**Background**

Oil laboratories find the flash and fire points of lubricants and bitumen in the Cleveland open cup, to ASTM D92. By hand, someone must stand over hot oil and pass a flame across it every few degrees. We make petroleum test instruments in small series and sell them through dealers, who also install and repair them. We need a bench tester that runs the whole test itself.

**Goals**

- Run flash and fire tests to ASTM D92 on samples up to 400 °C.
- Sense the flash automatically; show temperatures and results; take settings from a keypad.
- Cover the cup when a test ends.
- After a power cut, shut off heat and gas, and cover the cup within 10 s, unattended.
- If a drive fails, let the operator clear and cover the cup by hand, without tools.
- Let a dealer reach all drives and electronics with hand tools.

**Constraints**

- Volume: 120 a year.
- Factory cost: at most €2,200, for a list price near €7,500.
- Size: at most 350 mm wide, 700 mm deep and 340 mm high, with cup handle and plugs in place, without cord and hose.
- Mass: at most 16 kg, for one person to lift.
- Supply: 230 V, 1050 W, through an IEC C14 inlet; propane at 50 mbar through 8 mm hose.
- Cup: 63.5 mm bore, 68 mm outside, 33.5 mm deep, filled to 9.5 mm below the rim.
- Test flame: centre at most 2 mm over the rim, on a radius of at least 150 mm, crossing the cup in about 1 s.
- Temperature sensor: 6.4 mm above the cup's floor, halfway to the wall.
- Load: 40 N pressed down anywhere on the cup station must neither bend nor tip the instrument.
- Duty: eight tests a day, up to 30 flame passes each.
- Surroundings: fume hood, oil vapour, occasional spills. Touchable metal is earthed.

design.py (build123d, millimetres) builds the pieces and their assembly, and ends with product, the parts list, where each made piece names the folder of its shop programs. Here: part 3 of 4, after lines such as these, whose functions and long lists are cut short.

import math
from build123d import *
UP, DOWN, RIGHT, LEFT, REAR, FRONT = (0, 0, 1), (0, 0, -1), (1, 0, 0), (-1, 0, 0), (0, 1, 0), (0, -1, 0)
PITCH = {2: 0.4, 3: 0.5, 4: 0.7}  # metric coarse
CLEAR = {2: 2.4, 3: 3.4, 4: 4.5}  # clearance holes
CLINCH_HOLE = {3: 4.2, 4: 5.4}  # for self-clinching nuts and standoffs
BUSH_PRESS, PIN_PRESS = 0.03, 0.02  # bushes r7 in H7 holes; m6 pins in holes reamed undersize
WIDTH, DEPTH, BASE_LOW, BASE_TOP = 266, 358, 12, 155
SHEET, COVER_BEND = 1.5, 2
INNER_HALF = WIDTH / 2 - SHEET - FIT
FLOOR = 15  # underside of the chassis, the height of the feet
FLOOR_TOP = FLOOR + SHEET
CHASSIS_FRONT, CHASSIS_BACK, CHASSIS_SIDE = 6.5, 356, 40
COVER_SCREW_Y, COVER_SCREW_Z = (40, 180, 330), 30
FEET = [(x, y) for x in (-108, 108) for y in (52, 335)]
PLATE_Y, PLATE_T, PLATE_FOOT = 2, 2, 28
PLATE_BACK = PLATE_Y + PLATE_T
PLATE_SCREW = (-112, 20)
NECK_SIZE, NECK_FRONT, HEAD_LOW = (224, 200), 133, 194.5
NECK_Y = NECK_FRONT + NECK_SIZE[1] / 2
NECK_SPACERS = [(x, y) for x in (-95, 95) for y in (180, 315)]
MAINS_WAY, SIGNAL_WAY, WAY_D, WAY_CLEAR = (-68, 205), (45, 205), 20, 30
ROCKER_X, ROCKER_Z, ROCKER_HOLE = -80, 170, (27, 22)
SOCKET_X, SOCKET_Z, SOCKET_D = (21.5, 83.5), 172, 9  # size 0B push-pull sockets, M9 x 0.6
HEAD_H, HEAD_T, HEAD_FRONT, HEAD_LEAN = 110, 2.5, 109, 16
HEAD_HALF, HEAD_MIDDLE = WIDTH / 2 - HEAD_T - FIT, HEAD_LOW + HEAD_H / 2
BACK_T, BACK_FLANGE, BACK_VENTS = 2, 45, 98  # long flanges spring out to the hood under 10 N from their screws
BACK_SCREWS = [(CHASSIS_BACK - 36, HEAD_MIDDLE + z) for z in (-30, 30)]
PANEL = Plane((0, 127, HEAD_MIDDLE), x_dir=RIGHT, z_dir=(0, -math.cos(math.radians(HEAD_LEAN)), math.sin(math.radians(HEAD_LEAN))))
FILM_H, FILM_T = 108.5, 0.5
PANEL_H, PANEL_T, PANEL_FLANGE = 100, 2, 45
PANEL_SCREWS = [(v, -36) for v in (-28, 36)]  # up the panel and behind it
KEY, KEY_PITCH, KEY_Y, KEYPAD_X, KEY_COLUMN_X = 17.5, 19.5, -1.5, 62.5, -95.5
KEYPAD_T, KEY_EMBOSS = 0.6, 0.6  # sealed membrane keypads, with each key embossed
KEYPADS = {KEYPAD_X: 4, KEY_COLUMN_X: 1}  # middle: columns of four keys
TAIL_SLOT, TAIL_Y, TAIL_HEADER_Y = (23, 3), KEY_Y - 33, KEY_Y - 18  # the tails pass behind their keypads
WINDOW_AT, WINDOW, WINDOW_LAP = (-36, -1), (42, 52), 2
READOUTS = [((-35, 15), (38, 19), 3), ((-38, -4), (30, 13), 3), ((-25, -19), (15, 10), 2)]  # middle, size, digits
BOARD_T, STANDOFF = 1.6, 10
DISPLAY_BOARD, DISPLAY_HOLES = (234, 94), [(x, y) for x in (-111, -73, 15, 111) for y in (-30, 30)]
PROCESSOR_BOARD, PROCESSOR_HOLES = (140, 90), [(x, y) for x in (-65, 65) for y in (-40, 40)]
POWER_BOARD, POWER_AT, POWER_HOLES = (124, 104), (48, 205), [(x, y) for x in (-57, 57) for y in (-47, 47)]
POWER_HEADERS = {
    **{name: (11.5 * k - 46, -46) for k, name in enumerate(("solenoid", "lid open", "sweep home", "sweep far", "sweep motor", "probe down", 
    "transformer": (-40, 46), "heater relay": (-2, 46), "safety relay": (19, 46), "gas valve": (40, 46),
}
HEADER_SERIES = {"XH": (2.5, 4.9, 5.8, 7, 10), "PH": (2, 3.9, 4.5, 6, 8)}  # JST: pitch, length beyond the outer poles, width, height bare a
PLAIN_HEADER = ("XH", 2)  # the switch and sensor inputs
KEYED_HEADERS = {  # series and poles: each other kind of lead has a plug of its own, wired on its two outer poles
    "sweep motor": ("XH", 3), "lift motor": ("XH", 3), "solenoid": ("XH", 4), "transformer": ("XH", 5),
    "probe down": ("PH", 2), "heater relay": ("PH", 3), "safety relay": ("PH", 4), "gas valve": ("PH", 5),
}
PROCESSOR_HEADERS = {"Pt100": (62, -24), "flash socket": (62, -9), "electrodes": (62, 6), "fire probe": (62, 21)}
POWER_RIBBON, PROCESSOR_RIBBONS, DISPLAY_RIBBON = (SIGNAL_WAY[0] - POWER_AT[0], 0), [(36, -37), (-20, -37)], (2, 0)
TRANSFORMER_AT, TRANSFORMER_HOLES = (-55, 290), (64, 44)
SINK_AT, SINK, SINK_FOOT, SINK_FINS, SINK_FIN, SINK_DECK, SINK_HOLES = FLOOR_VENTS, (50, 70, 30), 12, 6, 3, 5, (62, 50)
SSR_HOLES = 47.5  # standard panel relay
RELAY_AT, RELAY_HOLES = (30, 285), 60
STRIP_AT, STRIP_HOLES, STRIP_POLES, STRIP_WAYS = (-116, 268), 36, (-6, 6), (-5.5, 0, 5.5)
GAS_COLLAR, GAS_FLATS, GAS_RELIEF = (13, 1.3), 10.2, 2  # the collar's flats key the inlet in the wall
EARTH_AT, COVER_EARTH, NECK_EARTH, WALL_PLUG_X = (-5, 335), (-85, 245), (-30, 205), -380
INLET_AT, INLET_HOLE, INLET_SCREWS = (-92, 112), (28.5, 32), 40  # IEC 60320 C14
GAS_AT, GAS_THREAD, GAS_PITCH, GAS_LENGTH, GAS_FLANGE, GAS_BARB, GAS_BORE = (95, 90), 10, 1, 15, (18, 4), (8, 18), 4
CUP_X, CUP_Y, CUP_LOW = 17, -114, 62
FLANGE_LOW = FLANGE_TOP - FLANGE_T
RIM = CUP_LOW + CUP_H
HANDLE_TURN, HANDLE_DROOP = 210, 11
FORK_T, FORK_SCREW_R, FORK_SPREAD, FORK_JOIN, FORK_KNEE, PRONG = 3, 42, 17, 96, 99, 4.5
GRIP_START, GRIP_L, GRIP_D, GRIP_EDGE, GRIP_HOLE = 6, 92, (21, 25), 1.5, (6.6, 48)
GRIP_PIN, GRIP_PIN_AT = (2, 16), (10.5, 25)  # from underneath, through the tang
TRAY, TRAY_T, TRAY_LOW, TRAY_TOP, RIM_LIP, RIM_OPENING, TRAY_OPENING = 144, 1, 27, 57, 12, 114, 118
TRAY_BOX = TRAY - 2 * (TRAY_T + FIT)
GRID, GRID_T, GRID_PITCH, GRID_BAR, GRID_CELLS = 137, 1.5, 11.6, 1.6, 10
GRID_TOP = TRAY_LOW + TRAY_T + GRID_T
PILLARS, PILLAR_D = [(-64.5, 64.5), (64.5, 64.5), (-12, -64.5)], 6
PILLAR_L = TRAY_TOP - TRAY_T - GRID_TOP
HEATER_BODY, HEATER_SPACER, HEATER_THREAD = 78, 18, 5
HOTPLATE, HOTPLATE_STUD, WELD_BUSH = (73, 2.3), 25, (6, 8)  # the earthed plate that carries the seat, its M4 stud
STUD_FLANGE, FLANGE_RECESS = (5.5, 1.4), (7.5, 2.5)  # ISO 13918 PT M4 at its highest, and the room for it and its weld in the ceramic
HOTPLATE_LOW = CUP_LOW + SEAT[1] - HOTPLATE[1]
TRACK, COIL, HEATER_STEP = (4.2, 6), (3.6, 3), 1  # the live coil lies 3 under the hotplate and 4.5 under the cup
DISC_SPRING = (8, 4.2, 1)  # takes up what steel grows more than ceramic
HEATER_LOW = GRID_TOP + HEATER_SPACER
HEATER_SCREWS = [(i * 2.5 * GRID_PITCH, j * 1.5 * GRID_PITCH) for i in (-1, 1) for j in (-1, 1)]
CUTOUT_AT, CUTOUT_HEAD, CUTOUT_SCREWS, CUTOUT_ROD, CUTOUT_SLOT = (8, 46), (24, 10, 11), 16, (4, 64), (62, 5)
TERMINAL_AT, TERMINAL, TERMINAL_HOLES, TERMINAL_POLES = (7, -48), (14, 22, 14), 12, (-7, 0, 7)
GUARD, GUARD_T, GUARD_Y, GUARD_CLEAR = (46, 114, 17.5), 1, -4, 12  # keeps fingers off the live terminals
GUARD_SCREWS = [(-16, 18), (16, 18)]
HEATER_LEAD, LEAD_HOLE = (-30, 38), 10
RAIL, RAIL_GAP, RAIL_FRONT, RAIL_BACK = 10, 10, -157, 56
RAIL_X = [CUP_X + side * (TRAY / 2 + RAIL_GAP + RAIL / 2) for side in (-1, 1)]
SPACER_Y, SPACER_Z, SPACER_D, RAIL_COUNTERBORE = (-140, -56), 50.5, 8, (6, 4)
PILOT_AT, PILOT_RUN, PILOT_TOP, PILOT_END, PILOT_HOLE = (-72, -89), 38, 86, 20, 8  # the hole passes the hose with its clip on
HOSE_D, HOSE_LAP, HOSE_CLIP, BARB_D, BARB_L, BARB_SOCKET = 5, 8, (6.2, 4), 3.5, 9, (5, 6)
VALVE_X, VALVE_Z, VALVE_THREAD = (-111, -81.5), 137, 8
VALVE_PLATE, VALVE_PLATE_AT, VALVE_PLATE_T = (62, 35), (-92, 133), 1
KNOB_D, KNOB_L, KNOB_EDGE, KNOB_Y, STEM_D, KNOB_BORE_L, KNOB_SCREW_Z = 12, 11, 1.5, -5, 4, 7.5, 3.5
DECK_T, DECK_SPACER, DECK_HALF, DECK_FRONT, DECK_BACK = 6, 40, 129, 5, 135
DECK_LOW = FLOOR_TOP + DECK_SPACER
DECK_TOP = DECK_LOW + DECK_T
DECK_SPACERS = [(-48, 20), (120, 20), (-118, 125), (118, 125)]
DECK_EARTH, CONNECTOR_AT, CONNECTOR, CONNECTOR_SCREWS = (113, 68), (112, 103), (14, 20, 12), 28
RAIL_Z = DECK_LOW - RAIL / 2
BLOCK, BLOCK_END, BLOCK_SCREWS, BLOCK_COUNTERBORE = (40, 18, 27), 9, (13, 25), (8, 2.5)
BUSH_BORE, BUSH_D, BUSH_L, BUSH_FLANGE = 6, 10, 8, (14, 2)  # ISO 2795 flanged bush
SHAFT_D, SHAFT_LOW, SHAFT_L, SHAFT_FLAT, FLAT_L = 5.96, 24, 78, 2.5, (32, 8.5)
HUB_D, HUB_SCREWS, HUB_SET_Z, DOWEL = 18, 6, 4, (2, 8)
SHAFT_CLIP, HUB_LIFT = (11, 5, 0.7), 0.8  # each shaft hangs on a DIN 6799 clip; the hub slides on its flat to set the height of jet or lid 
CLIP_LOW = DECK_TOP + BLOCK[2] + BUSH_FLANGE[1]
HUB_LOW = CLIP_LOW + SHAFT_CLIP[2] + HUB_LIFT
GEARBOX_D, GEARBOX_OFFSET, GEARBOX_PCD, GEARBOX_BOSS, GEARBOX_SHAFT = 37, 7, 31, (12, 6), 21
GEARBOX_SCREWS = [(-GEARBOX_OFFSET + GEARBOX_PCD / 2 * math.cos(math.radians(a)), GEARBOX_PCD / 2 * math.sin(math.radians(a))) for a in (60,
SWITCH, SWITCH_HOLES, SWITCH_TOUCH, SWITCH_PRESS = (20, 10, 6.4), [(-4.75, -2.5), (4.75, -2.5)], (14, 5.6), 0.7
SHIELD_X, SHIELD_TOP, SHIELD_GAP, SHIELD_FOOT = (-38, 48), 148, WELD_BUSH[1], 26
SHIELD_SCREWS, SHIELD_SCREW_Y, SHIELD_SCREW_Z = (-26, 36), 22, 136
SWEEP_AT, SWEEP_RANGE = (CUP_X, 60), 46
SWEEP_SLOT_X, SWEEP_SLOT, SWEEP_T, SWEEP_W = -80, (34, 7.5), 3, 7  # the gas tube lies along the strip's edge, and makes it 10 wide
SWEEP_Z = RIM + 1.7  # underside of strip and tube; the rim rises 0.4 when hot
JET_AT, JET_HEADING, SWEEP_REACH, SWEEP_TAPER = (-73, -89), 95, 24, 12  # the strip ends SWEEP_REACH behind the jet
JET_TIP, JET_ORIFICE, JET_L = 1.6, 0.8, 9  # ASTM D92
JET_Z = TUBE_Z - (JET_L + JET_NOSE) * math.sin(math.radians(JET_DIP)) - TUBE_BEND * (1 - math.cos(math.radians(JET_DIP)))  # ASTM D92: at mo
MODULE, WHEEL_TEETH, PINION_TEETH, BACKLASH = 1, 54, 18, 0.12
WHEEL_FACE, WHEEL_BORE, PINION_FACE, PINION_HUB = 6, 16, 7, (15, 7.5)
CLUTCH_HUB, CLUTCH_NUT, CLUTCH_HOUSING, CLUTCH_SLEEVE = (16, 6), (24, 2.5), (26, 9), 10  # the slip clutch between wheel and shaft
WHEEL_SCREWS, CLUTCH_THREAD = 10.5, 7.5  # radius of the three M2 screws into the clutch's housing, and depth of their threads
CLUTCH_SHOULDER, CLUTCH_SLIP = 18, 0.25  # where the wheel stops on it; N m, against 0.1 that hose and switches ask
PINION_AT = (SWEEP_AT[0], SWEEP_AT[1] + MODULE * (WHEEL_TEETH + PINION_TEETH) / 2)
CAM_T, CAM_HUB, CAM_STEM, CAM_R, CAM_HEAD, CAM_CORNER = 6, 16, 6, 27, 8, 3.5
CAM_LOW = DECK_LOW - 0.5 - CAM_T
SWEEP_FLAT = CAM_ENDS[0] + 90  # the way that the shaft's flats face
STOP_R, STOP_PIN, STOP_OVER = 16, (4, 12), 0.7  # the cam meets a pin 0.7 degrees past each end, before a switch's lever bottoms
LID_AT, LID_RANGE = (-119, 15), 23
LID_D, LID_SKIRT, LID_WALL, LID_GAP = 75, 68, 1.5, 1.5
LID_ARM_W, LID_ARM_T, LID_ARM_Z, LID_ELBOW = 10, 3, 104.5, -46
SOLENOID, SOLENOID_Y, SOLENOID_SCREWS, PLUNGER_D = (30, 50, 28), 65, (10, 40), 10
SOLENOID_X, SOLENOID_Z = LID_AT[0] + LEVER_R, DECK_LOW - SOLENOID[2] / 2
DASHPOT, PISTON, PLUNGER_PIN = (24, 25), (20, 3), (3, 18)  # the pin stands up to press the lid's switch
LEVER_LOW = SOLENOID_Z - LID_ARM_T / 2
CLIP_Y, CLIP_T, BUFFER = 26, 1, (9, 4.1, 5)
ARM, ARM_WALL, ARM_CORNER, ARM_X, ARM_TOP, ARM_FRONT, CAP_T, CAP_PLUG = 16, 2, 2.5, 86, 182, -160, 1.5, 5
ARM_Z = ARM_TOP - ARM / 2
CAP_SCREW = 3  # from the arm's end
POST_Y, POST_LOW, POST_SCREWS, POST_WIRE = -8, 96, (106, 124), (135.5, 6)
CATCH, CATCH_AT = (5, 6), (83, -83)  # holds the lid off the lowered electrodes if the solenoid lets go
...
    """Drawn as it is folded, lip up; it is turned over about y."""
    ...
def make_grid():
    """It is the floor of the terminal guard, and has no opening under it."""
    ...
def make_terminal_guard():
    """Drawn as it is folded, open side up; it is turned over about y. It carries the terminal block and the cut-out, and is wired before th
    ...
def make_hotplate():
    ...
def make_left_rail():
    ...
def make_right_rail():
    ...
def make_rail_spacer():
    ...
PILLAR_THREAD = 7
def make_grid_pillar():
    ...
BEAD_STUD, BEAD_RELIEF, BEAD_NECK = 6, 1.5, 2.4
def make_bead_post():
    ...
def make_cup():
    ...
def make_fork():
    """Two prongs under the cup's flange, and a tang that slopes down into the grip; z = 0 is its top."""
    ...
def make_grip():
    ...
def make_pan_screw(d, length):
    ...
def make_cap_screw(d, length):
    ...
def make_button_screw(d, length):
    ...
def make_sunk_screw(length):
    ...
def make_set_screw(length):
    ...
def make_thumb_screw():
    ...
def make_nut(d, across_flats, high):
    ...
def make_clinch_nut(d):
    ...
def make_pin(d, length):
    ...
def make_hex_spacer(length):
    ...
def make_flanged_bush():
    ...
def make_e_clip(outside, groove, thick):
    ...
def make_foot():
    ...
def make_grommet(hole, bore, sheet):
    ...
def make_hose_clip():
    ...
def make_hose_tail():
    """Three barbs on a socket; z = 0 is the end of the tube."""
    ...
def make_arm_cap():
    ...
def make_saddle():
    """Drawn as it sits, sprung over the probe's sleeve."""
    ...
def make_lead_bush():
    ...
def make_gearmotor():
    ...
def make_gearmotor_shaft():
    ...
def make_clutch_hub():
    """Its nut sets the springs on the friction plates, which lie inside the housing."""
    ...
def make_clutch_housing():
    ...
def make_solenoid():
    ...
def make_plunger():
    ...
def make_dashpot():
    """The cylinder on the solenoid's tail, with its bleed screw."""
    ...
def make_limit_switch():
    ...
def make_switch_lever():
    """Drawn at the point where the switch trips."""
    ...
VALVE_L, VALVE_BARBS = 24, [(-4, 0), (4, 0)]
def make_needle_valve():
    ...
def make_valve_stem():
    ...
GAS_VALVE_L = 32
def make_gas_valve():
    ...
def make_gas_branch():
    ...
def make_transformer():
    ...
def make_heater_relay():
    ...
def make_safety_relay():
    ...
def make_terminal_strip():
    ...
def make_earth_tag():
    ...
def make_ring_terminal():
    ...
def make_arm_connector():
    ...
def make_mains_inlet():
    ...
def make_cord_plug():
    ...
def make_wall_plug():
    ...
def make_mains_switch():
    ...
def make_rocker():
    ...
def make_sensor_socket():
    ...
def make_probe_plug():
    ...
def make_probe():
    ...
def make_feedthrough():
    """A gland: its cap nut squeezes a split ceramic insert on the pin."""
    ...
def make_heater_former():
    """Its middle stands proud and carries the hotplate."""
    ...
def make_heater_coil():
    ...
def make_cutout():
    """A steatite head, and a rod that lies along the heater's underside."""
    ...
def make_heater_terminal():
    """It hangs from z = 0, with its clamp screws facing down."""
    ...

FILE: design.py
def make_keypad(columns):
    with BuildPart() as part:
        with BuildSketch():
            RectangleRounded(columns * KEY_PITCH + 1, 4 * KEY_PITCH + 1, 4)
        extrude(amount=KEYPAD_T)
        with BuildSketch(Plane.XY.offset(KEYPAD_T)):
            with GridLocations(KEY_PITCH, KEY_PITCH, columns, 4):
                RectangleRounded(KEY, KEY, 3)
        extrude(amount=KEY_EMBOSS, taper=45)
    return part.part


TAIL_HEADER = (21, 10, 5)


def make_tail_header():
    with BuildPart() as part:
        Box(*TAIL_HEADER, align=(Align.CENTER, Align.CENTER, Align.MIN))
    return part.part


READOUT_H = 7


def segments(size, digits):
    """Seven bars to a digit."""
    bar, wide, high = 0.08 * size[1], 0.55 * size[0] / digits, 0.32 * size[1]
    with BuildSketch() as sketch:
        with GridLocations(size[0] / digits, 0, digits, 1):
            with GridLocations(0, high, 1, 3):
                Rectangle(wide - 1.3 * bar, bar)
            with GridLocations(wide, high, 2, 2):
                Rectangle(bar, high - 0.6 * bar)
    return sketch.sketch


def make_readout(size, digits):
    with BuildPart() as part:
        block((-size[0] / 2, size[0] / 2), (-size[1] / 2, size[1] / 2), (0, READOUT_H))
        block((0.5 - size[0] / 2, size[0] / 2 - 0.5), (0.5 - size[1] / 2, size[1] / 2 - 0.5), (0, READOUT_H - 2), Mode.SUBTRACT)
        extrude(segments(size, digits), READOUT_H, dir=UP, mode=Mode.SUBTRACT)
    return part.part


def make_light_guide(size, digits):
    with BuildPart() as part:
        block((0.5 - size[0] / 2, size[0] / 2 - 0.5), (0.5 - size[1] / 2, size[1] / 2 - 0.5), (0, READOUT_H - 2))
        extrude(segments(size, digits), READOUT_H + 0.2, dir=UP)
    return part.part


RIBBON_H, PLUG_INSET = 14, 0.8


def header_kind(lead):
    return KEYED_HEADERS.get(lead, PLAIN_HEADER)


def header_piece(series, poles):
    return "Header" if (series, poles) == PLAIN_HEADER else f"{series}{poles} header"


def header_span(series, poles):
    """Between the outer poles."""
    return HEADER_SERIES[series][0] * (poles - 1)


def make_header(series, poles):
    ends, wide, high, mated = HEADER_SERIES[series][1:]
    x, y = (header_span(series, poles) + ends) / 2, wide / 2
    with BuildPart() as part:
        block((-x, x), (-y, y), (0, high))
        block((PLUG_INSET - x, x - PLUG_INSET), (PLUG_INSET - y, y - PLUG_INSET), (high, mated))
    return part.part


def make_ribbon_header(poles):
    half = 0.635 * poles + 3.8
    with BuildPart() as part:
        block((-half, half), (-4.4, 4.4), (0, 9))
        block((1.5 - half, half - 1.5), (-3, 3), (9, RIBBON_H))
    return part.part


def make_stud(d, length):
    with BuildPart() as part:
        revolve(half_section([(0, 0), (d / 2, 0), (d / 2, length - 0.5), (d / 2 - 0.45, length), (0, length)]), Axis.Z)
    return part.part


def make_weld_stud():
    with BuildPart() as part:
        add(make_stud(4, HOTPLATE_STUD))
        pegs(*STUD_FLANGE, [(0, 0, 0)])
    return part.part


def placed(point, x_way, z_way):
    return Location(Plane(point, x_dir=x_way, z_dir=z_way))


def all_facing(points, way):
    return [facing(p, way) for p in points]


def set_screw_in(place, z, seat, length):
    """On the +x side of a hub, its tip on a flat that lies seat from the axis."""
    return place * facing((seat + length, 0, z), RIGHT)


def copies(name, *numbers):
    """copies("Pin", 3): Pin-1 to Pin-3; copies("Pin", 4, 6): Pin-4 to Pin-6."""
    first, last = numbers if len(numbers) > 1 else (1, numbers[0])
    return [f"{name}-{n}" for n in range(first, last + 1)]


def put(names, way=UP, travel=30):
    return {"put": [names] if isinstance(names, str) else names, "from": list(way), "travel": travel}


def made(folder, material, finish, **more):
    return {"folder": folder, "material": material, "finish": finish, **more}


def bought(name, finish, material, grams, threads=(), **more):
    return {"bought": name, "finish": finish, "material": material, "grams": grams, **({"threads": list(threads)} if threads else {}), **more}


def thread(male, d, start, end, pitch=None):
    return {"male": male, "d": d, "pitch": pitch or PITCH[d], "from": list(start), "to": list(end)}


def cable(d, finish, stations, rides):
    """rides: a moving body and how many of the first stations, or if negative of the last, it carries."""
    body, count = rides
    carried = range(len(stations))[:count] if count >= 0 else range(len(stations))[count:]
    return {"d": d, "finish": finish, "through": [[body if k in carried else "frame", list(p), list(way.normalized())] for k, (p, way) in enumerate(stations)]}


def laid(d, finish, *corners, rides=("frame", 0)):
    """A cable in straight runs, bent to 3.5 diameters at each corner."""
    p = [Vector(c) for c in corners]
    ways = [(b - a).normalized() for a, b in zip(p, p[1:])]
    stations = [(p[0], ways[0])]
    for corner, into, out in zip(p[1:], ways, ways[1:]):
        tangent = 3.5 * d * math.tan(math.radians(into.get_angle(out)) / 2)
        stations += [(corner - into * tangent, into), (corner + out * tangent, out)]
    return cable(d, finish, [*stations, (p[-1], ways[-1])], (rides[0], max(2 * rides[1] - 1, 0)))


def hung(d, finish, leaves, arrives, *points, rides=("frame", 0)):
    """A cable that curves freely through its points."""
    p = [Vector(c) for c in points]
    ways = [Vector(leaves), *[(b - a).normalized() + (c - b).normalized() for a, b, c in zip(p, p[1:], p[2:])], Vector(arrives)]
    return cable(d, finish, list(zip(p, ways)), rides)


if __name__ == "__main__":
    HOME, UPRIGHT, OVER = Location(), (0, 0, 0), (0, 180, 0)
    panel = Location(PANEL)
    display = panel * Pos(0, 0, -FILM_T - STANDOFF - BOARD_T)
    processor = placed((0, CHASSIS_BACK - STANDOFF, HEAD_MIDDLE), RIGHT, FRONT)
    power = Pos(*POWER_AT, FLOOR + STANDOFF)
    station = Pos(CUP_X, CUP_Y)
    cup = Location((CUP_X, CUP_Y, CUP_LOW), (0, 0, HANDLE_TURN))
    fork = cup * Pos(0, 0, FLANGE_LOW)
    grip = fork * Pos(FORK_KNEE, 0, 0) * Rot(0, HANDLE_DROOP, 0) * placed((GRIP_START, 0, -FORK_T / 2), DOWN, RIGHT)
    sweep_axis, lid_axis = Location((*SWEEP_AT, 0), (0, 0, SWEEP_FLAT)), Pos(*LID_AT)
    flats = (*polar(1, SWEEP_FLAT), 0)
    clutch = sweep_axis * Pos(0, 0, SHAFT_LOW)
    pinion_turn = 90 + 180 / PINION_TEETH + (270 - SWEEP_FLAT) * WHEEL_TEETH / PINION_TEETH
    pinion = Location((*PINION_AT, DECK_TOP - GEARBOX_SHAFT), (0, 0, pinion_turn))
    crank = placed((CRANK_AT[0], CRANK_Y, CRANK_AT[1]), DOWN, REAR)

    crank_pin = (CRANK_AT[0], CARRIAGE_Y[1] - LEDGE_DEPTH + 0.5, CRANK_AT[1] + CRANK_R)
    lid_hubs = [lid_axis * Pos(0, 0, z) for z in (HUB_LOW, LEVER_LOW + LID_ARM_T)]
    solenoid = Pos(SOLENOID_X, SOLENOID_Y, SOLENOID_Z)
    jet_way = Vector(JET_TUBE[1])
    jet_root = Vector(*JET_AT, JET_Z) + jet_way * JET_L
    valves = [placed((x, PLATE_BACK, VALVE_Z), RIGHT, FRONT) for x in VALVE_X]
    stems = [placed((x, PLATE_BACK, VALVE_Z), UP, FRONT) for x in VALVE_X]
    knobs = [placed((x, KNOB_Y, VALVE_Z), UP, FRONT) for x in VALVE_X]
    rocker = placed((ROCKER_X, NECK_FRONT, ROCKER_Z), RIGHT, FRONT)
    inlet = placed((INLET_AT[0], CHASSIS_BACK, INLET_AT[1]), RIGHT, REAR)
    wall = CHASSIS_BACK - SHEET
    gas_valve = placed((GAS_AT[0], wall - 5, GAS_AT[1]), LEFT, REAR)
    sink_top = FLOOR_TOP + SINK[2]
    earths = [Pos(*EARTH_AT, FLOOR), placed((*NECK_EARTH, HEAD_LOW), RIGHT, DOWN), placed((*COVER_EARTH, BASE_TOP), RIGHT, DOWN)]
    sides = (-1, 1)
    deck_earth, roof = Location((*DECK_EARTH, DECK_TOP)), HEATER_LOW - GUARD_T
    ring_z = roof - DISC_SPRING[2] - 4
    lead_bush = station * facing((GUARD_T - GUARD[0] / 2, TERMINAL_AT[1], HEATER_LEAD[1]), LEFT)
    branch = gas_valve * Location((0, 0, -GAS_VALVE_L), OVER)
    jet_line = Pos(jet_root) * wire_path(*JET_TUBE)
    tube_ends = [facing((PILOT_AT[0], PILOT_END, PILOT_RUN), REAR), facing(jet_line @ 1, jet_line % 1)]
    tails = [
        *[branch * Pos(x, y, 10 + BARB_L) for x, y in VALVE_BARBS], *[p * facing((x, y, -VALVE_L - BARB_L), DOWN) for p in valves for x, y in VALVE_BARBS],
        *[p * Pos(0, 0, 1 + BARB_L) for p in tube_ends],
    ]

    m2x12, m2x16, m3x5, m3x6, m3x8, m3x10 = (make_pan_screw(*s) for s in ((2, 12), (2, 16), (3, 5), (3, 6), (3, 8), (3, 10)))
    m4x6, m4x8, m4x10, m4x12, m4x25 = (make_pan_screw(4, length) for length in (6, 8, 10, 12, 25))
    button_m3, cap_m3x20, cap_m4x10, cap_m4x16, cap_m4x30 = make_button_screw(3, 6), *(make_cap_screw(*s) for s in ((3, 20), (4, 10), (4, 16), (4, 30)))
    clinch_m3, clinch_m4, standoff, set_screw, short_set_screw = make_clinch_nut(3), make_clinch_nut(4), sleeve(CLINCH_HOLE[3], 3, STANDOFF), make_set_screw(5), make_set_screw(4)
    nut_m3, nut_m4, valve_nut, socket_nut = make_nut(3, 5.5, 2.4), make_nut(4, 7, 3.2), make_nut(VALVE_THREAD, 13, 4), make_nut(SOCKET_D, 11, 2)
    foot, deck_spacer, neck_spacer, bush, rod_bush = make_foot(), make_hex_spacer(DECK_SPACER), make_hex_spacer(HEAD_LOW - SHEET - BASE_TOP), make_flanged_bush(), sleeve(ROD_BUSH[1] + BUSH_PRESS, ROD_BUSH[0], ROD_BUSH[2])
    gearmotor, motor_shaft, limit_switch, switch_lever, stop_pin = make_gearmotor(), make_gearmotor_shaft(), make_limit_switch(), make_switch_lever(), make_pin(*STOP_PIN)
    bearing_block, pivot_shaft, lid_hub, guide_rod, arm_cap, stem, feedthrough = make_bearing_block(), make_pivot_shaft(), make_lid_hub(), make_guide_rod(), make_arm_cap(), make_electrode_stem(), make_feedthrough()
    needle_valve, valve_stem, knob, socket, weld_bush = make_needle_valve(), make_valve_stem(), make_knob(), make_sensor_socket(), sleeve(WELD_BUSH[0], 3, WELD_BUSH[1])
    rail_spacer, pillar, thumb_screw, heater_spacer, cover_grommet = make_rail_spacer(), make_grid_pillar(), make_thumb_screw(), sleeve(10, CLEAR[4], HEATER_SPACER), make_grommet(WAY_D, 16, SHEET)
    header, ribbon_header, wide_ribbon_header, tail_header = make_header(*PLAIN_HEADER), make_ribbon_header(16), make_ribbon_header(20), make_tail_header()
    keyed_header = lambda lead: power * Pos(*POWER_HEADERS[lead], BOARD_T) * make_header(*KEYED_HEADERS[lead])
    long_button_m3, dowel, disc_spring, earth_tag, lock_washer = make_button_screw(3, 8), sleeve(DOWEL[0], 1.2, DOWEL[1]), sleeve(*DISC_SPRING), make_earth_tag(), sleeve(8, 4.3, 0.5)
    switch_plate, hose_tail, hose_clip, on_tail = make_switch_plate(), make_hose_tail(), make_hose_clip(), Pos(0, 0, -HOSE_CLIP[1] - 2)

    assembly = Compound(children=[
        HOME * make_chassis(),  # Chassis-1
        *[facing((s * (INNER_HALF - SHEET), y, COVER_SCREW_Z), (-s, 0, 0)) * clinch_m3 for s in sides for y in COVER_SCREW_Y],  # Cover nut
        *[p * clinch_m4 for p in all_facing(level(FEET + [PLATE_SCREW], FLOOR_TOP), UP)],  # Floor nut
        *[p * clinch_m4 for p in all_facing(level(UNIT_HOLES + SINK_SCREWS, FLOOR), DOWN)],  # Unit nut
        *[p * clinch_m3 for p in all_facing(level(STRIP_SCREWS, FLOOR), DOWN)],  # Strip nut
        *[Pos(x, y, FLOOR) * standoff for x, y in POWER_POSTS],  # Power standoff
        *[p * make_stud(4, 12) for p in earths],  # Earth stud
        *[p * Pos(0, 0, SHEET + z) * nut_m4 for z in (0, 4.5) for p in earths],  # Earth nut
        *[p * Pos(0, 0, SHEET + 3.2) * earth_tag for p in earths],  # Earth tag
        *[p * Pos(0, 0, SHEET + 4) * lock_washer for p in earths],  # Lock washer
        *[Pos(x, y, FLOOR) * foot for x, y in FEET],  # Foot
        *[p * m4x10 for p in all_facing(level(FEET, FLOOR - 5), DOWN)],  # Foot screw
        HOME * make_front_plate(),  # Front plate-1
        *[facing((x, PLATE_BACK, SHIELD_SCREW_Z), REAR) * weld_bush for x in SHIELD_SCREWS],  # Weld bush
        facing((HEATER_LEAD[0], PLATE_Y, HEATER_LEAD[1]), REAR) * make_grommet(LEAD_HOLE, 6.4, PLATE_T),  # Plate grommet-1
        *[p * m4x10 for p in all_facing(level(DECK_SPACERS[:2] + [PLATE_SCREW], FLOOR - PLATE_T), DOWN)],  # Plate screw
        *[p * m4x10 for p in all_facing(level(DECK_SPACERS[2:], FLOOR), DOWN)],  # Deck screw
        *[p * m4x12 for p in all_facing(level(ROD_HOLES, FLOOR - PLATE_T), DOWN) + all_facing(level(ROD_HOLES, FRAME_TOP), UP)],  # Rod screw

        Pos(*TRANSFORMER_AT, FLOOR_TOP) * make_transformer(),  # Transformer-1
        Pos(*SINK_AT, FLOOR_TOP) * make_heat_sink(),  # Heat sink-1
        Pos(*SINK_AT, sink_top) * make_heater_relay(),  # Heater relay-1
        *[Pos(SINK_AT[0], SINK_AT[1] + s * SSR_HOLES / 2, sink_top + 3) * m4x8 for s in sides],  # Relay screw
        Pos(*RELAY_AT, FLOOR_TOP) * make_safety_relay(),  # Safety relay-1
        *[Pos(x, y, FLOOR_TOP + 2) * m4x6 for x, y in UNIT_HOLES],  # Unit screw
        *[Pos(x, y, FLOOR_TOP + SINK_FIN) * m4x8 for x, y in SINK_SCREWS],  # Sink screw
        Pos(*STRIP_AT, FLOOR_TOP) * make_terminal_strip(),  # Terminal strip-1
        *[Pos(x, y, FLOOR_TOP + 3) * m3x6 for x, y in STRIP_SCREWS],  # Strip screw
        power * make_power_board(),  # Power board-1
        *[power * Pos(*at, BOARD_T) * header for lead, at in POWER_HEADERS.items() if lead not in KEYED_HEADERS],  # Header
        *[keyed_header(lead) for lead in ("sweep motor", "lift motor")],  # XH3 header
        keyed_header("solenoid"),  # XH4 header-1
        keyed_header("transformer"),  # XH5 header-1
        keyed_header("probe down"),  # PH2 header-1
        keyed_header("heater relay"),  # PH3 header-1
        keyed_header("safety relay"),  # PH4 header-1
        keyed_header("gas valve"),  # PH5 header-1
        power * Pos(*POWER_RIBBON, BOARD_T) * wide_ribbon_header,  # Wide ribbon header-1
        *[power * Pos(x, y, BOARD_T) * m3x6 for x, y in POWER_HOLES],  # Board screw
        inlet * make_mains_inlet(),  # Mains inlet-1
        *[facing((x, CHASSIS_BACK + 3, z), REAR) * m3x8 for x, z in INLET_HOLES],  # Inlet screw
        *[facing((x, wall, z), FRONT) * nut_m3 for x, z in INLET_HOLES],  # Inlet nut
        inlet * make_cord_plug(),  # Cord plug-1
        Pos(WALL_PLUG_X, CHASSIS_BACK + 19, 0) * make_wall_plug(),  # Wall plug-1
        placed((GAS_AT[0], CHASSIS_BACK, GAS_AT[1]), RIGHT, REAR) * make_gas_inlet(),  # Gas inlet-1
        facing((GAS_AT[0], wall, GAS_AT[1]), FRONT) * make_nut(GAS_THREAD, 16, 5),  # Gas nut-1
        gas_valve * make_gas_valve(),  # Gas valve-1
        branch * make_gas_branch(),  # Gas branch-1
        *[p * on_tail * hose_clip for p in tails[:6]],  # Hose clip
        *[p * hose_tail for p in tube_ends],  # Hose tail
        *[p * on_tail * hose_clip for p in tails[6:]],  # Tube clip
        placed((VALVE_PLATE_AT[0], PLATE_Y, VALVE_PLATE_AT[1]), RIGHT, FRONT) * make_valve_plate(),  # Valve plate-1
        *[p * needle_valve for p in valves],  # Needle valve
        *[p * valve_stem for p in stems],  # Valve stem
        *[facing((x, PLATE_Y - VALVE_PLATE_T, VALVE_Z), FRONT) * valve_nut for x in VALVE_X],  # Valve nut
        *[p * knob for p in knobs],  # Knob
        *[set_screw_in(p, KNOB_SCREW_Z, STEM_D / 2 - 0.5, 4) * short_set_screw for p in knobs],  # Knob screw

        Pos(0, 0, DECK_LOW) * make_deck(),  # Deck-1
        *[Pos(x, y, FLOOR_TOP) * deck_spacer for x, y in DECK_SPACERS],  # Deck spacer
        *[Pos(x, y, DECK_TOP - STOP_PIN[1]) * stop_pin for x, y in STOP_HOLES],  # Stop pin
        *[p * bearing_block for p in BLOCKS],  # Bearing block
        *[p * end * bush for p in BLOCKS for end in (Pos(0, 0, BLOCK[2]), Rot(*OVER))],  # Pivot bush
        *[Pos(x, y, DECK_TOP + BLOCK[2] - BLOCK_COUNTERBORE[1]) * cap_m4x30 for x, y in BLOCK_HOLES],  # Block screw
        *[Pos(x, y, CLIP_LOW) * make_e_clip(*SHAFT_CLIP) for x, y in (SWEEP_AT, LID_AT)],  # Shaft clip
        deck_earth * lock_washer,  # Lock washer-4
        deck_earth * Pos(0, 0, 0.5) * earth_tag,  # Earth tag-4
        deck_earth * Pos(0, 0, 1.3) * m4x8,  # Earth screw-1
        Pos(*CONNECTOR_AT, DECK_TOP) * make_arm_connector(),  # Arm connector-1
        *[Pos(x, y, DECK_TOP + 3) * m3x8 for x, y in CONNECTOR_HOLES],  # Connector screw
        HOME * make_heat_shield(),  # Heat shield-1
        *[Pos(x, y, DECK_TOP + SHEET) * m3x6 for x, y in SHIELD_HOLES],  # Shield screw
        *[facing((x, PLATE_BACK + SHIELD_GAP + SHEET, SHIELD_SCREW_Z), REAR) * m3x6 for x in SHIELD_SCREWS],  # Shield screw
        *[p * limit_switch for p in SWITCHES],  # Limit switch
        *[p * switch_lever for p in SWITCHES],  # Switch lever
        *[p * Location((0, SWITCH_HOLES[0][1], 0), turn) * Pos(0, 0, SWITCH[2] / 2 + t) * switch_plate for p, turn, t in zip(SWITCHES, (OVER, UPRIGHT, UPRIGHT, OVER, OVER, UPRIGHT), (DECK_T, DECK_T, FRAME_T, FRAME_T, DECK_T, FRAME_T))],  # Switch plate
        *[p * m2x16 for p in all_facing(level(DECK_SWITCH_HOLES[:4], DECK_LOW - SWITCH[2]), DOWN)],  # Sweep switch screw
        *[p * m2x16 for p in all_facing(level(DECK_SWITCH_HOLES[4:], DECK_LOW - SWITCH[2]), DOWN)],  # Lid switch screw
        *[facing((x, WEB_Y - SWITCH[2], z), FRONT) * m2x12 for x, z in FRAME_SWITCH_HOLES],  # Lift switch screw
        *[facing((x, EAR_Y[0] + FRAME_T + SWITCH[2], z), REAR) * m2x12 for x, z in EAR_SWITCH_HOLES],  # Lift switch screw
        *[p * gearmotor for p in (SWEEP_MOTOR, LIFT_MOTOR)],  # Gearmotor
        placed(SWEEP_MOTOR.position, (*polar(1, pinion_turn), 0), DOWN) * motor_shaft,  # Motor shaft-1
        placed(LIFT_MOTOR.position, DOWN, FRONT) * motor_shaft,  # Motor shaft-2
        *[SWEEP_MOTOR * Pos(x, y, DECK_T) * m3x10 for x, y in GEARBOX_SCREWS],  # Sweep motor screw
        *[LIFT_MOTOR * Pos(x, y, FRAME_T) * m3x8 for x, y in GEARBOX_SCREWS],  # Lift motor screw

        *[axis * Pos(0, 0, SHAFT_LOW) * pivot_shaft for axis in (sweep_axis, lid_axis)],  # Pivot shaft
        sweep_axis * Pos(0, 0, HUB_LOW) * make_sweep_hub(),  # Sweep hub-1
        sweep_axis * Pos(0, 0, CAM_LOW) * make_cam(),  # Cam-1
        clutch * make_clutch_hub(),  # Clutch hub-1
        clutch * make_clutch_housing(),  # Clutch housing-1
        clutch * Pos(0, 0, CLUTCH_SHOULDER) * make_wheel(),  # Wheel-1
        *[clutch * Pos(x, y, CLUTCH_SHOULDER + WHEEL_FACE) * m2x12 for x, y in WHEEL_HOLES],  # Wheel screw
        pinion * make_pinion(),  # Pinion-1
        set_screw_in(sweep_axis, HUB_LOW + HUB_SET_Z, SHAFT_FLAT, 5) * set_screw,  # Set screw-1
        set_screw_in(sweep_axis, CAM_LOW + CAM_T / 2, SHAFT_FLAT, 5) * set_screw,  # Set screw-2
        set_screw_in(clutch, CLUTCH_HUB[1] / 2, SHAFT_FLAT, 5) * set_screw,  # Set screw-3
        set_screw_in(pinion, PINION_FACE + PINION_HUB[1] / 2, SHAFT_FLAT, 5) * set_screw,  # Set screw-4
        set_screw_in(crank, CRANK_T / 2, SHAFT_FLAT, 4) * short_set_screw,  # Crank screw-1
        *[set_screw_in(p, HUB_SET_Z, SHAFT_FLAT, 5) * set_screw for p in lid_hubs],  # Set screw
        Pos(*SWEEP_AT, SWEEP_Z) * make_sweep_arm(),  # Sweep arm-1
        *[Pos(SWEEP_AT[0] + x, SWEEP_AT[1] + y, SWEEP_Z + SWEEP_T) * m3x8 for x, y in SWEEP_ARM_HOLES],  # Hub screw
        *[sweep_axis * Pos(x, y, SWEEP_Z + SWEEP_T - DOWEL[1]) * dowel for x, y in HUB_DOWELS],  # Arm dowel
        Pos(jet_root) * make_jet_tube(),  # Jet tube-1
        facing(jet_root, -jet_way) * make_jet(),  # Jet-1

        *[p * lid_hub for p in lid_hubs],  # Lid hub
        lid_axis * Pos(0, 0, LID_ARM_Z) * make_lid_arm(),  # Lid arm-1
        station * Pos(0, 0, RIM + LID_GAP) * make_lid(),  # Lid-1
        lid_axis * Pos(0, 0, LEVER_LOW) * make_lid_lever(),  # Lid lever-1
        *[lid_axis * facing((0, s * HUB_SCREWS, z), way) * m3x8 for z, way in ((LID_ARM_Z + LID_ARM_T, UP), (LEVER_LOW, DOWN)) for s in sides],  # Hub screw
        *[lid_axis * Pos(x, y, z) * dowel for z in (LID_ARM_Z + LID_ARM_T - DOWEL[1], LEVER_LOW) for x, y in HUB_DOWELS],  # Arm dowel
        solenoid * make_solenoid(),  # Solenoid-1
        solenoid * make_plunger(),  # Plunger-1
        solenoid * facing((0, SOLENOID[1], 0), REAR) * sleeve(*BUFFER),  # Buffer-1
        solenoid * facing((0, SOLENOID[1], 0), REAR) * make_dashpot(),  # Dashpot-1
        *[Pos(x, y, DECK_TOP) * sleeve(7, 3.2, 0.5) for x, y in SOLENOID_HOLES],  # Solenoid washer
        *[Pos(x, y, DECK_TOP + 0.5) * m3x10 for x, y in SOLENOID_HOLES],  # Solenoid screw
        Pos(SOLENOID_X, LID_AT[1], SOLENOID_Z - PLUNGER_D / 2) * sleeve(PLUNGER_PIN[0], 1.8, PLUNGER_PIN[1]),  # Plunger pin-1
        placed((SOLENOID_X, CLIP_Y, SOLENOID_Z), UP, REAR) * make_e_clip(16, 8, CLIP_T),  # Spring clip-1
        facing((SOLENOID_X, CLIP_Y + CLIP_T, SOLENOID_Z), REAR) * make_lid_spring(),  # Lid spring-1

        HOME * make_lift_frame(),  # Lift frame-1
        *[p * make_sunk_screw(10) for p in all_facing(FRAME_HOLES, FRONT)],  # Frame screw
        *[Pos(x, y, FLOOR_TOP + FRAME_T) * guide_rod for x, y in ROD_HOLES],  # Guide rod
        crank * make_crank(),  # Crank-1
        facing(crank_pin, REAR) * make_pin(*CRANK_PIN),  # Crank pin-1
        HOME * make_carriage(),  # Carriage-1
        *[Pos(x, y, z) * rod_bush for z in (CARRIAGE_Z[0], CARRIAGE_Z[1] - ROD_BUSH[2]) for x, y in ROD_HOLES],  # Rod bush
        Pos(ARM_X, POST_Y, ARM_Z) * make_post(),  # Post-1
        facing((ARM_X, POST_BACK - ARM_WALL, POST_WIRE[0]), REAR) * make_grommet(POST_WIRE[1], 4, ARM_WALL),  # Post grommet-1
        Pos(ARM_X, POST_Y, ARM_Z) * make_probe_arm(),  # Probe arm-1
        placed((ARM_X, ARM_FRONT, ARM_Z), RIGHT, FRONT) * arm_cap,  # Arm cap-1
        placed((ARM_X, POST_Y, POST_LOW), RIGHT, DOWN) * arm_cap,  # Arm cap-2
        facing((ARM_X - ARM / 2, ARM_FRONT + CAP_SCREW, ARM_Z), LEFT) * make_pan_screw(2, 3),  # Cap screw-1
        *[facing((ARM_X, POST_BACK - ARM_WALL, z), FRONT) * cap_m4x10 for z in POST_SCREWS],  # Post screw
        facing((*CATCH_AT, ARM_TOP - ARM), DOWN) * make_stud(*CATCH),  # Lid catch-1
        Pos(ARM_X, PROBE_Y, ARM_TOP) * make_probe_foot(),  # Probe foot-1
        Pos(ARM_X, PROBE_Y, ARM_TOP + FOOT_T) * make_saddle(),  # Probe saddle-1
        Pos(PROBE_X, PROBE_Y, PROBE_TIP) * make_probe(),  # Probe-1
        *[Pos(ARM_X, y, ARM_TOP + FOOT_T + SADDLE[1]) * m3x6 for y in FOOT_HOLES],  # Holder screw
        *[facing((ARM_X - ARM / 2, y, ARM_Z), LEFT) * feedthrough for y in FEEDS],  # Feedthrough
        *[Pos(ARM_X, y, ARM_Z) * stem for y in STEM_Y],  # Electrode stem
        Pos(*RING_AT, RING_Z) * make_front_electrode(),  # Front electrode-1
        Pos(*RING_AT, RING_Z) * make_rear_electrode(),  # Rear electrode-1
        Pos(ZIGZAG_X, RING_AT[1] - FRONT_CHORD - RING_BAND / 2, RING_Z + RING_T + ZIGZAG_WIRE / 2) * make_zigzag(),  # Zigzag-1
        Pos(ARM_X, FIRE_Y, ARM_Z) * bent(FIRE_PROBE, STEM_WIRE),  # Fire probe-1

        station * Pos(0, 0, TRAY_LOW) * make_tray(),  # Tray-1
        *[facing((CUP_X + s * (TRAY_BOX / 2 - TRAY_T), y, SPACER_Z), (-s, 0, 0)) * clinch_m3 for s in sides for y in SPACER_Y],  # Tray nut
        facing((HEATER_LEAD[0], CUP_Y + TRAY_BOX / 2 - TRAY_T, HEATER_LEAD[1]), REAR) * make_grommet(LEAD_HOLE, 6.4, TRAY_T),  # Tray grommet-1
        station * Pos(0, 0, GRID_TOP - GRID_T) * make_grid(),  # Grid-1
        *[station * Pos(x, y, GRID_TOP) * pillar for x, y in PILLARS],  # Grid pillar
        *[station * facing((x, y, TRAY_LOW), DOWN) * m3x8 for x, y in PILLARS],  # Pillar screw
        station * Location((0, 0, TRAY_TOP), OVER) * make_tray_rim(),  # Tray rim-1
        *[station * Pos(x, y, TRAY_TOP) * thumb_screw for x, y in PILLARS[:2]],  # Thumb screw
        station * Pos(*PILLARS[2], TRAY_TOP) * make_bead_post(),  # Bead post-1
        station * Pos(0, 0, HEATER_LOW) * make_heater_former(),  # Heater former-1
        station * Pos(0, 0, HOTPLATE_LOW - TRACK[1]) * make_heater_coil(),  # Heater coil-1
        station * Pos(0, 0, HOTPLATE_LOW) * make_hotplate(),  # Hotplate-1
        station * facing((0, 0, HOTPLATE_LOW), DOWN) * make_weld_stud(),  # Hotplate stud-1
        station * facing((0, 0, roof), DOWN) * disc_spring,  # Disc spring-1
        *[station * facing((0, 0, z), DOWN) * nut_m4 for z in (roof - DISC_SPRING[2], ring_z)],  # Hotplate nut
        station * Pos(0, 0, ring_z) * make_ring_terminal(),  # Ring terminal-1
        station * Location((0, GUARD_Y, HEATER_LOW), OVER) * make_terminal_guard(),  # Terminal guard-1
        *[station * facing((x, y, roof), DOWN) * m3x5 for x, y in GUARD_SCREWS],  # Guard screw
        lead_bush * make_lead_bush(),  # Lead bush-1
        lead_bush * Pos(0, 0, GUARD_T) * sleeve(15, LEAD_HOLE - 0.24, 0.3),  # Bush clip-1
        station * Pos(*CUTOUT_AT, roof) * make_cutout(),  # Cut-out-1
        *[station * Pos(x, y, HEATER_LOW) * m3x6 for x, y in CUTOUT_HOLES],  # Cut-out screw
        *[station * Pos(x, y, GRID_TOP) * heater_spacer for x, y in HEATER_SCREWS],  # Heater spacer
        *[station * facing((x, y, GRID_TOP - GRID_T), DOWN) * disc_spring for x, y in HEATER_SCREWS],  # Disc spring
        *[station * facing((x, y, GRID_TOP - GRID_T - DISC_SPRING[2]), DOWN) * m4x25 for x, y in HEATER_SCREWS],  # Heater screw
        station * Pos(*TERMINAL_AT, roof) * make_heater_terminal(),  # Heater terminal-1
        *[station * Pos(x, y, HEATER_LOW) * m3x6 for x, y in TERMINAL_SCREWS],  # Terminal screw
        Pos(RAIL_X[0], 0, RAIL_Z) * make_left_rail(),  # Left rail-1

        Pos(RAIL_X[1], 0, RAIL_Z) * make_right_rail(),  # Right rail-1
        *[facing((CUP_X + s * TRAY / 2, y, SPACER_Z), (s, 0, 0)) * rail_spacer for s in sides for y in SPACER_Y],  # Rail spacer
        *[facing((x + s * (RAIL / 2 - RAIL_COUNTERBORE[1]), y, SPACER_Z), (s, 0, 0)) * cap_m3x20 for s, x in zip(sides, RAIL_X) for y in SPACER_Y],  # Tray screw
        *[Pos(x, y, DECK_TOP) * cap_m4x16 for x, y in RAIL_HOLES],  # Rail screw
        Pos(PILOT_AT[0], PILOT_END, PILOT_RUN) * make_pilot_tube(),  # Pilot tube-1
        Pos(*PILOT_AT, DECK_LOW) * make_chimney(),  # Chimney-1
        cup * make_cup(),  # Cup-1
        fork * make_fork(),  # Fork-1
        *[fork * facing((x, y, -FORK_T), DOWN) * m3x6 for x, y in FORK_HOLES],  # Fork screw
        grip * make_grip(),  # Grip-1
        grip * facing((GRIP_PIN_AT[0], 0, GRIP_PIN_AT[1]), LEFT) * make_pin(*GRIP_PIN),  # Grip pin-1

        HOME * make_base_cover(),  # Base cover-1
        *[facing((s * WIDTH / 2, y, COVER_SCREW_Z), (s, 0, 0)) * button_m3 for s in sides for y in COVER_SCREW_Y],  # Cover screw
        *[Pos(x, y, BASE_TOP - SHEET) * cover_grommet for x, y in (MAINS_WAY, SIGNAL_WAY)],  # Cover grommet
        Location((0, NECK_Y, HEAD_LOW), OVER) * make_neck(),  # Neck-1
        *[Pos(x, y, BASE_TOP) * neck_spacer for x, y in NECK_SPACERS],  # Neck spacer
        *[p * m4x8 for p in all_facing(level(NECK_SPACERS, BASE_TOP - SHEET), DOWN)],  # Neck screw
        rocker * make_mains_switch(),  # Mains switch-1
        rocker * make_rocker(),  # Rocker-1
        facing((SOCKET_X[0], NECK_FRONT, SOCKET_Z), FRONT) * socket,  # Flash socket-1
        facing((SOCKET_X[1], NECK_FRONT, SOCKET_Z), FRONT) * socket,  # Probe socket-1
        facing((SOCKET_X[1], NECK_FRONT, SOCKET_Z), FRONT) * make_probe_plug(),  # Probe plug-1
        *[facing((x, NECK_FRONT + SHEET, SOCKET_Z), REAR) * socket_nut for x in SOCKET_X],  # Socket nut
        HOME * make_head_hood(),  # Head hood-1
        Pos(0, 0, HEAD_LOW) * make_head_floor(),  # Head floor-1
        *[Pos(x, y, HEAD_LOW + HEAD_T) * clinch_m4 for x, y in NECK_SPACERS],  # Head nut
        Pos(*SIGNAL_WAY, HEAD_LOW) * make_grommet(WAY_D, 14, HEAD_T),  # Head grommet-1
        HOME * make_head_back(),  # Head back-1
        *[facing((s * (HEAD_HALF - BACK_T), y, z), (-s, 0, 0)) * clinch_m3 for s in sides for y, z in BACK_SCREWS],  # Back nut
        *[facing((s * WIDTH / 2, y, z), (s, 0, 0)) * long_button_m3 for s in sides for y, z in BACK_SCREWS],  # Back screw
        *[p * standoff for p in all_facing(PROCESSOR_POSTS, FRONT)],  # Processor standoff
        processor * make_processor_board(),  # Processor board-1
        *[processor * Location((x, y, BOARD_T), (0, 0, 90)) * header for x, y in PROCESSOR_HEADERS.values()],  # Header
        processor * Pos(*PROCESSOR_RIBBONS[0], BOARD_T) * wide_ribbon_header,  # Wide ribbon header-2
        processor * Pos(*PROCESSOR_RIBBONS[1], BOARD_T) * ribbon_header,  # Ribbon header-1
        *[processor * Pos(x, y, BOARD_T) * m3x6 for x, y in PROCESSOR_HOLES],  # Board screw
        panel * make_panel_plate(),  # Panel plate-1
        panel * Pos(0, 0, -FILM_T) * make_panel_film(),  # Panel film-1
        panel * Pos(*WINDOW_AT, -FILM_T - PANEL_T) * make_window(),  # Window-1
        *[panel * facing((s * (HEAD_HALF - PANEL_T), v, w), (-s, 0, 0)) * clinch_m3 for s in sides for v, w in PANEL_SCREWS],  # Panel nut
        *[facing((s * WIDTH / 2, y, z), (s, 0, 0)) * long_button_m3 for s in sides for y, z in HOOD_HOLES],  # Panel screw
        *[panel * facing((x, y, -FILM_T), DOWN) * standoff for x, y in DISPLAY_HOLES],  # Display standoff
        display * make_display_board(),  # Display board-1
        panel * Pos(KEYPAD_X, KEY_Y) * make_keypad(KEYPADS[KEYPAD_X]),  # Keypad-1
        panel * Pos(KEY_COLUMN_X, KEY_Y) * make_keypad(KEYPADS[KEY_COLUMN_X]),  # Key strip-1
        *[display * Pos(x, TAIL_HEADER_Y, BOARD_T) * tail_header for x in KEYPADS],  # Tail header
        display * Pos(*READOUTS[0][0], BOARD_T) * make_readout(*READOUTS[0][1:]),  # Large readout-1
        display * Pos(*READOUTS[1][0], BOARD_T) * make_readout(*READOUTS[1][1:]),  # Middle readout-1
        display * Pos(*READOUTS[2][0], BOARD_T) * make_readout(*READOUTS[2][1:]),  # Small readout-1
        display * Pos(*READOUTS[0][0], BOARD_T) * make_light_guide(*READOUTS[0][1:]),  # Large LED digits-1
        display * Pos(*READOUTS[1][0], BOARD_T) * make_light_guide(*READOUTS[1][1:]),  # Middle LED digits-1
        display * Pos(*READOUTS[2][0], BOARD_T) * make_light_guide(*READOUTS[2][1:]),  # Small LED digits-1
        display * placed((*DISPLAY_RIBBON, 0), REAR, DOWN) * ribbon_header,  # Ribbon header-2
        *[display * facing((x, y, 0), DOWN) * m3x6 for x, y in DISPLAY_HOLES],  # Board screw
    ])

    STEEL, STAINLESS, TURNED, ALLOY, PLATE = "steel DC01", "stainless steel 304", "stainless steel 303", "aluminium 5052-H32", "aluminium 6061-T6"
    BLUE, BLACK, BRIGHT, ZINC, BARE = "#23506b paint", "black paint", "stainless steel", "zinc steel", "aluminium"
    GEARMOTOR = "geared DC motor 37 mm, 24 V 4 W, 450:1, 12 rpm, 0.6 N m"
    PULL = "pull solenoid with buffer and air dashpot (0.3 N s/mm), 11 ohm, 8 W continuous, 6 N at 14 mm and 25 N seated on a 1.7 A pulse"
    CLUTCH = f"miniature friction slip clutch 26 x 24, bore 6, with a boss and three tapped holes for a gear, set to {CLUTCH_SLIP} N m"
    MICRO = "subminiature microswitch with long lever, 5 A"
    NEEDLE = "panel needle valve for gas, M8 x 0.75, 3.5 mm hose tails"
    HEATER = "open coil heating element 96 mm in a ceramic former, 230 V 1000 W"
    ROCKER = "lit two-pole rocker switch 250 V 16 A, 27 x 22"
    PUSH_PULL = "push-pull connector size 0B, 4 poles, socket and plug"
    HEADER_AMPS, POLE_GRAMS = {"XH": 3, "PH": 2}, {"XH": 0.3, "PH": 0.15}
    socket_thread = [thread(True, SOCKET_D, (0, 0, 0), (0, 0, -10), 0.6)]
    spacer_threads = lambda length: [thread(False, 4, (0, 0, 0), (0, 0, 12)), thread(True, 4, (0, 0, length), (0, 0, length + 8))]
    standard = {
        "CLINCH M3": ["Cover nut", "Strip nut", "Panel nut", "Back nut"],
        "CLINCH M4": ["Floor nut", "Unit nut", "Head nut"],
        "STANDOFF M3x10": ["Power standoff", "Processor standoff", "Display standoff"],
        "STUD M4x12": ["Earth stud"],
        "ISO4032 M3": ["Inlet nut"],
        "ISO4032 M4": ["Earth nut"],
        "ISO4035 M8x0.75": ["Valve nut"],
        "ISO4035 M10x1": ["Gas nut"],
        "ISO7045 M2x12": ["Lift switch screw", "Wheel screw"],
        "ISO7045 M2x16": ["Sweep switch screw", "Lid switch screw"],
        "ISO7045 M3x6": ["Board screw", "Shield screw", "Strip screw"],
        "ISO7045 M3x8": ["Inlet screw", "Lift motor screw", "Hub screw", "Connector screw"],
        "ISO7045 M3x10": ["Sweep motor screw", "Solenoid screw"],
        "ISO10642 M3x10": ["Frame screw"],
        "ISO7045 M4x6": ["Unit screw"],
        "ISO7045 M4x8": ["Relay screw", "Sink screw", "Neck screw", "Earth screw"],
        "ISO7045 M4x10": ["Foot screw", "Plate screw", "Deck screw"],
        "ISO7045 M4x12": ["Rod screw"],
        "ISO7380 M3x6": ["Cover screw"],
        "ISO7380 M3x8": ["Panel screw", "Back screw"],
        "ISO4762 M4x16": ["Rail screw"],
        "ISO4762 M4x30": ["Block screw"],
        "ISO4026 M3x4": ["Knob screw", "Crank screw"],
        "ISO4026 M3x5": ["Set screw"],
        "ISO2338 2x16": ["Grip pin"],
        "ISO2338 4x12": ["Stop pin"],
        "ISO2338 6x22": ["Crank pin"],
        "ISO7089 M3": ["Solenoid washer"],
        "DIN6799 5": ["Shaft clip"],
        "DIN6799 8": ["Spring clip"],
    }
    # Set screws and the screws of the drives take medium threadlocker, the gas threads a sealant; screws near the heater are A2 stainless
    stainless = {
        "ISO4032 M4": ["Hotplate nut"],
        "ISO7045 M2x3": ["Cap screw"],
        "ISO7045 M3x5": ["Guard screw"],
        "ISO7045 M3x6": ["Cut-out screw", "Terminal screw", "Fork screw", "Holder screw"],
        "ISO7045 M3x8": ["Pillar screw"],
        "ISO7045 M4x25": ["Heater screw"],
        "ISO4762 M3x20": ["Tray screw"],
        "ISO4762 M4x10": ["Post screw"],
    }
    pieces = {
        "Chassis": made("chassis", STEEL, ZINC),
        "Base cover": made("base_cover", STEEL, BLUE),
        "Front plate": made("front_plate", STAINLESS, "polished stainless steel"),
        "Valve plate": made("valve_plate", STAINLESS, BRIGHT),
        "Neck": made("neck", STEEL, BLACK),
        "Head hood": made("head_hood", ALLOY, BLUE),
        "Head floor": made("head_floor", ALLOY, BLUE),
        "Head back": made("head_back", ALLOY, BLACK),
        "Panel plate": made("panel_plate", ALLOY, BARE),
        "Panel film": made("panel_film", "PC", "black plastic"),
        "Window": made("window", "acrylic", "#500814 clear"),
        "Display board": made("display_board", "FR4", "black plastic"),
        "Processor board": made("processor_board", "FR4", "green plastic"),
        "Power board": made("power_board", "FR4", "green plastic"),
        "Heat sink": made("heat_sink", "aluminium 6063-T6", BARE),
        "Deck": made("deck", PLATE, BARE),
        "Heat shield": made("heat_shield", ALLOY, BARE),
        "Bearing block": made("bearing_block", PLATE, BARE),
        "Pivot shaft": made("pivot_shaft", TURNED, BRIGHT),
        "Sweep hub": made("sweep_hub", TURNED, BRIGHT),
        "Lid hub": made("lid_hub", TURNED, BRIGHT),
        "Wheel": made("wheel", "brass C360", "brass"),
        "Pinion": made("pinion", TURNED, BRIGHT),
        "Cam": made("cam", "brass C360", "brass"),
        "Switch plate": made("switch_plate", STAINLESS, BRIGHT),
        "Sweep arm": made("sweep_arm", STAINLESS, BRIGHT),
        "Jet tube": made("jet_tube", STAINLESS, BRIGHT),
        "Jet": made("jet", TURNED, BRIGHT),
        "Pilot tube": made("pilot_tube", STAINLESS, BRIGHT),
        "Chimney": made("chimney", TURNED, BRIGHT),
        "Knob": made("knob", TURNED, BRIGHT),
        "Gas inlet": made("gas_inlet", "brass C360", "brass", threads=[thread(True, GAS_THREAD, (0, 0, -GAS_COLLAR[1] - GAS_RELIEF), (0, 0, -GAS_LENGTH), GAS_PITCH)]),
        "Lid": made("lid", STAINLESS, BRIGHT),
        "Lid arm": made("lid_arm", STAINLESS, BRIGHT),
        "Lid lever": made("lid_lever", STAINLESS, BRIGHT),
        "Lid spring": made("lid_spring", "spring steel", "steel"),
        "Lift frame": made("lift_frame", "mild steel S235", ZINC),
        "Guide rod": made("guide_rod", "hardened shaft steel", "steel"),
        "Carriage": made("carriage", PLATE, BARE),
        "Crank": made("crank", "brass C360", "brass"),
        "Post": made("post", STAINLESS, BRIGHT),
        "Probe arm": made("probe_arm", STAINLESS, BRIGHT),
        "Probe foot": made("probe_foot", STAINLESS, BRIGHT),
        "Electrode stem": made("electrode_stem", STAINLESS, BRIGHT),
        "Front electrode": made("front_electrode", STAINLESS, BRIGHT),
        "Rear electrode": made("rear_electrode", STAINLESS, BRIGHT),
        "Zigzag": made("zigzag", STAINLESS, BRIGHT),
        "Tray": made("tray", STAINLESS, BRIGHT),
        "Tray rim": made("tray_rim", STAINLESS, "polished stainless steel"),
        "Grid": made("grid", STEEL, "blackened steel"),
        "Terminal guard": made("terminal_guard", STEEL, "blackened steel"),
        "Hotplate": made("hotplate", STAINLESS, BRIGHT),
        "Grid pillar": made("grid_pillar", TURNED, BRIGHT, threads=[thread(False, 3, (0, 0, z), (0, 0, z + PILLAR_THREAD)) for z in (0, PILLAR_L - PILLAR_THREAD)]),
        "Bead post": made("bead_post", TURNED, BRIGHT, threads=[thread(True, 3, (0, 0, -BEAD_RELIEF), (0, 0, -BEAD_STUD))]),
        "Left rail": made("left_rail", STAINLESS, BRIGHT),
        "Right rail": made("right_rail", STAINLESS, BRIGHT),
        "Rail spacer": made("rail_spacer", TURNED, BRIGHT),
        "Cup": made("cup", "brass C360", "brass"),
        "Fork": made("fork", STAINLESS, BRIGHT),
        "Grip": made("grip", "mahogany", "mahogany"),
        **{name: {"bought": size} for size, names in standard.items() for name in names},
        **{name: {"bought": size, "finish": BRIGHT, "material": STAINLESS} for size, names in stainless.items() for name in names},
        "Arm dowel": bought("stainless spring pin ISO 8752 2 x 8", BRIGHT, "stainless spring steel 301", 0.12),
        "Plunger pin": bought("spring pin ISO 8752 3 x 18", "blackened steel", "spring steel", 0.6),
        "Lid catch": bought("stainless weld stud 5 x 6, plain", BRIGHT, STAINLESS, 0.9),
        "Hotplate stud": bought("stainless weld stud ISO 13918 PT M4 x 25", BRIGHT, STAINLESS, 2, [thread(True, 4, (0, 0, 1.5), (0, 0, HOTPLATE_STUD))]),
        "Disc spring": bought("pair of heat-resisting disc springs 8 x 4.2 x 0.4, to 600 C", BRIGHT, "nickel alloy 718", 0.24),
        "Ring terminal": bought("uninsulated nickel ring terminal M4, to 650 C", BRIGHT, "nickel", 0.6),
        "Arm cap": bought("stainless push-in cap for square tube 16 x 2, with a cross hole", BRIGHT, STAINLESS, 4),
        "Probe saddle": bought("stainless saddle clip for 8 mm tube", BRIGHT, STAINLESS, 2.3),
        "Hose tail": bought("barbed braze-on hose tail 3.5 mm for 3 mm tube", "brass", "brass", 1),
        **dict.fromkeys(("Hose clip", "Tube clip"), bought("stepless ear clamp for 5 mm hose", BRIGHT, STAINLESS, 0.3)),
        "Lead bush": bought("steatite lead-through bush 6.4 x 10", "white paint", "ceramic", 1),
        "Bush clip": bought("stainless push-on clip 10 x 15", BRIGHT, "stainless spring steel 301", 0.3),
        "Foot": bought("screw-on rubber foot 25 x 15", "black rubber", "rubber", 7),
        "Earth tag": bought("earth tag M4 with four 6.3 mm tabs", "brass", "brass", 2),
        "Lock washer": bought("toothed lock washer DIN 6798 A 4.3", ZINC, "spring steel", 0.14),
        "Weld bush": bought("stainless weld bush M3 x 8", BRIGHT, STAINLESS, 1.3, [thread(False, 3, (0, 0, 0), (0, 0, WELD_BUSH[1]))]),
        "Deck spacer": bought("hexagon spacer M4 x 40, male and female", ZINC, "steel", 13, spacer_threads(DECK_SPACER)),
        "Neck spacer": bought("hexagon spacer M4 x 38, male and female", ZINC, "steel", 12, spacer_threads(HEAD_LOW - SHEET - BASE_TOP)),
        "Thumb screw": bought("knurled screw DIN 464 M3 x 6, stainless", BRIGHT, STAINLESS, 3.7, [thread(True, 3, (0, 0, 0), (0, 0, -6))]),
        "Pivot bush": bought("sintered bronze flanged bush 6 x 10 x 8", "bronze", "sintered bronze", 3.7),
        "Rod bush": bought("sintered bronze bush 8 x 11 x 8", "bronze", "sintered bronze", 2.4),
        "Plate grommet": bought("FKM grommet 6.4 x 10 x 2", "black rubber", "rubber FKM", 0.6),
        "Tray nut": bought("CLINCH M3", BRIGHT, "hardened stainless steel A286", 0.3),  # the kind made for stainless sheet
        "Tray grommet": bought("FKM grommet 6.4 x 10 x 1", "black rubber", "rubber FKM", 0.5),
        "Post grommet": bought("FKM grommet 4 x 6 x 2", "black rubber", "rubber FKM", 0.3),
        "Cover grommet": bought("rubber grommet 16 x 20 x 1.5", "black rubber", "rubber", 1),
        "Head grommet": bought("rubber grommet 14 x 20 x 2.5", "black rubber", "rubber", 1),
        "Gearmotor": bought(GEARMOTOR, "steel", "steel", 200, [thread(False, 3, (x, y, 0), (x, y, -6)) for x, y in GEARBOX_SCREWS]),
        "Motor shaft": bought(GEARMOTOR, "steel", "steel", 6),
        "Clutch hub": bought(CLUTCH, ZINC, "steel", 22, [thread(False, 3, (CLUTCH_HUB[0] / 2, 0, CLUTCH_HUB[1] / 2), (BUSH_BORE / 2, 0, CLUTCH_HUB[1] / 2))]),
        "Clutch housing": bought(CLUTCH, ZINC, "steel", 30, [thread(False, 2, (x, y, CLUTCH_SHOULDER), (x, y, CLUTCH_SHOULDER - CLUTCH_THREAD)) for x, y in WHEEL_HOLES]),
        "Solenoid": bought(PULL, ZINC, "steel", 190, [thread(False, 3, (0, y, SOLENOID[2] / 2), (0, y, SOLENOID[2] / 2 - 5)) for y in SOLENOID_SCREWS]),
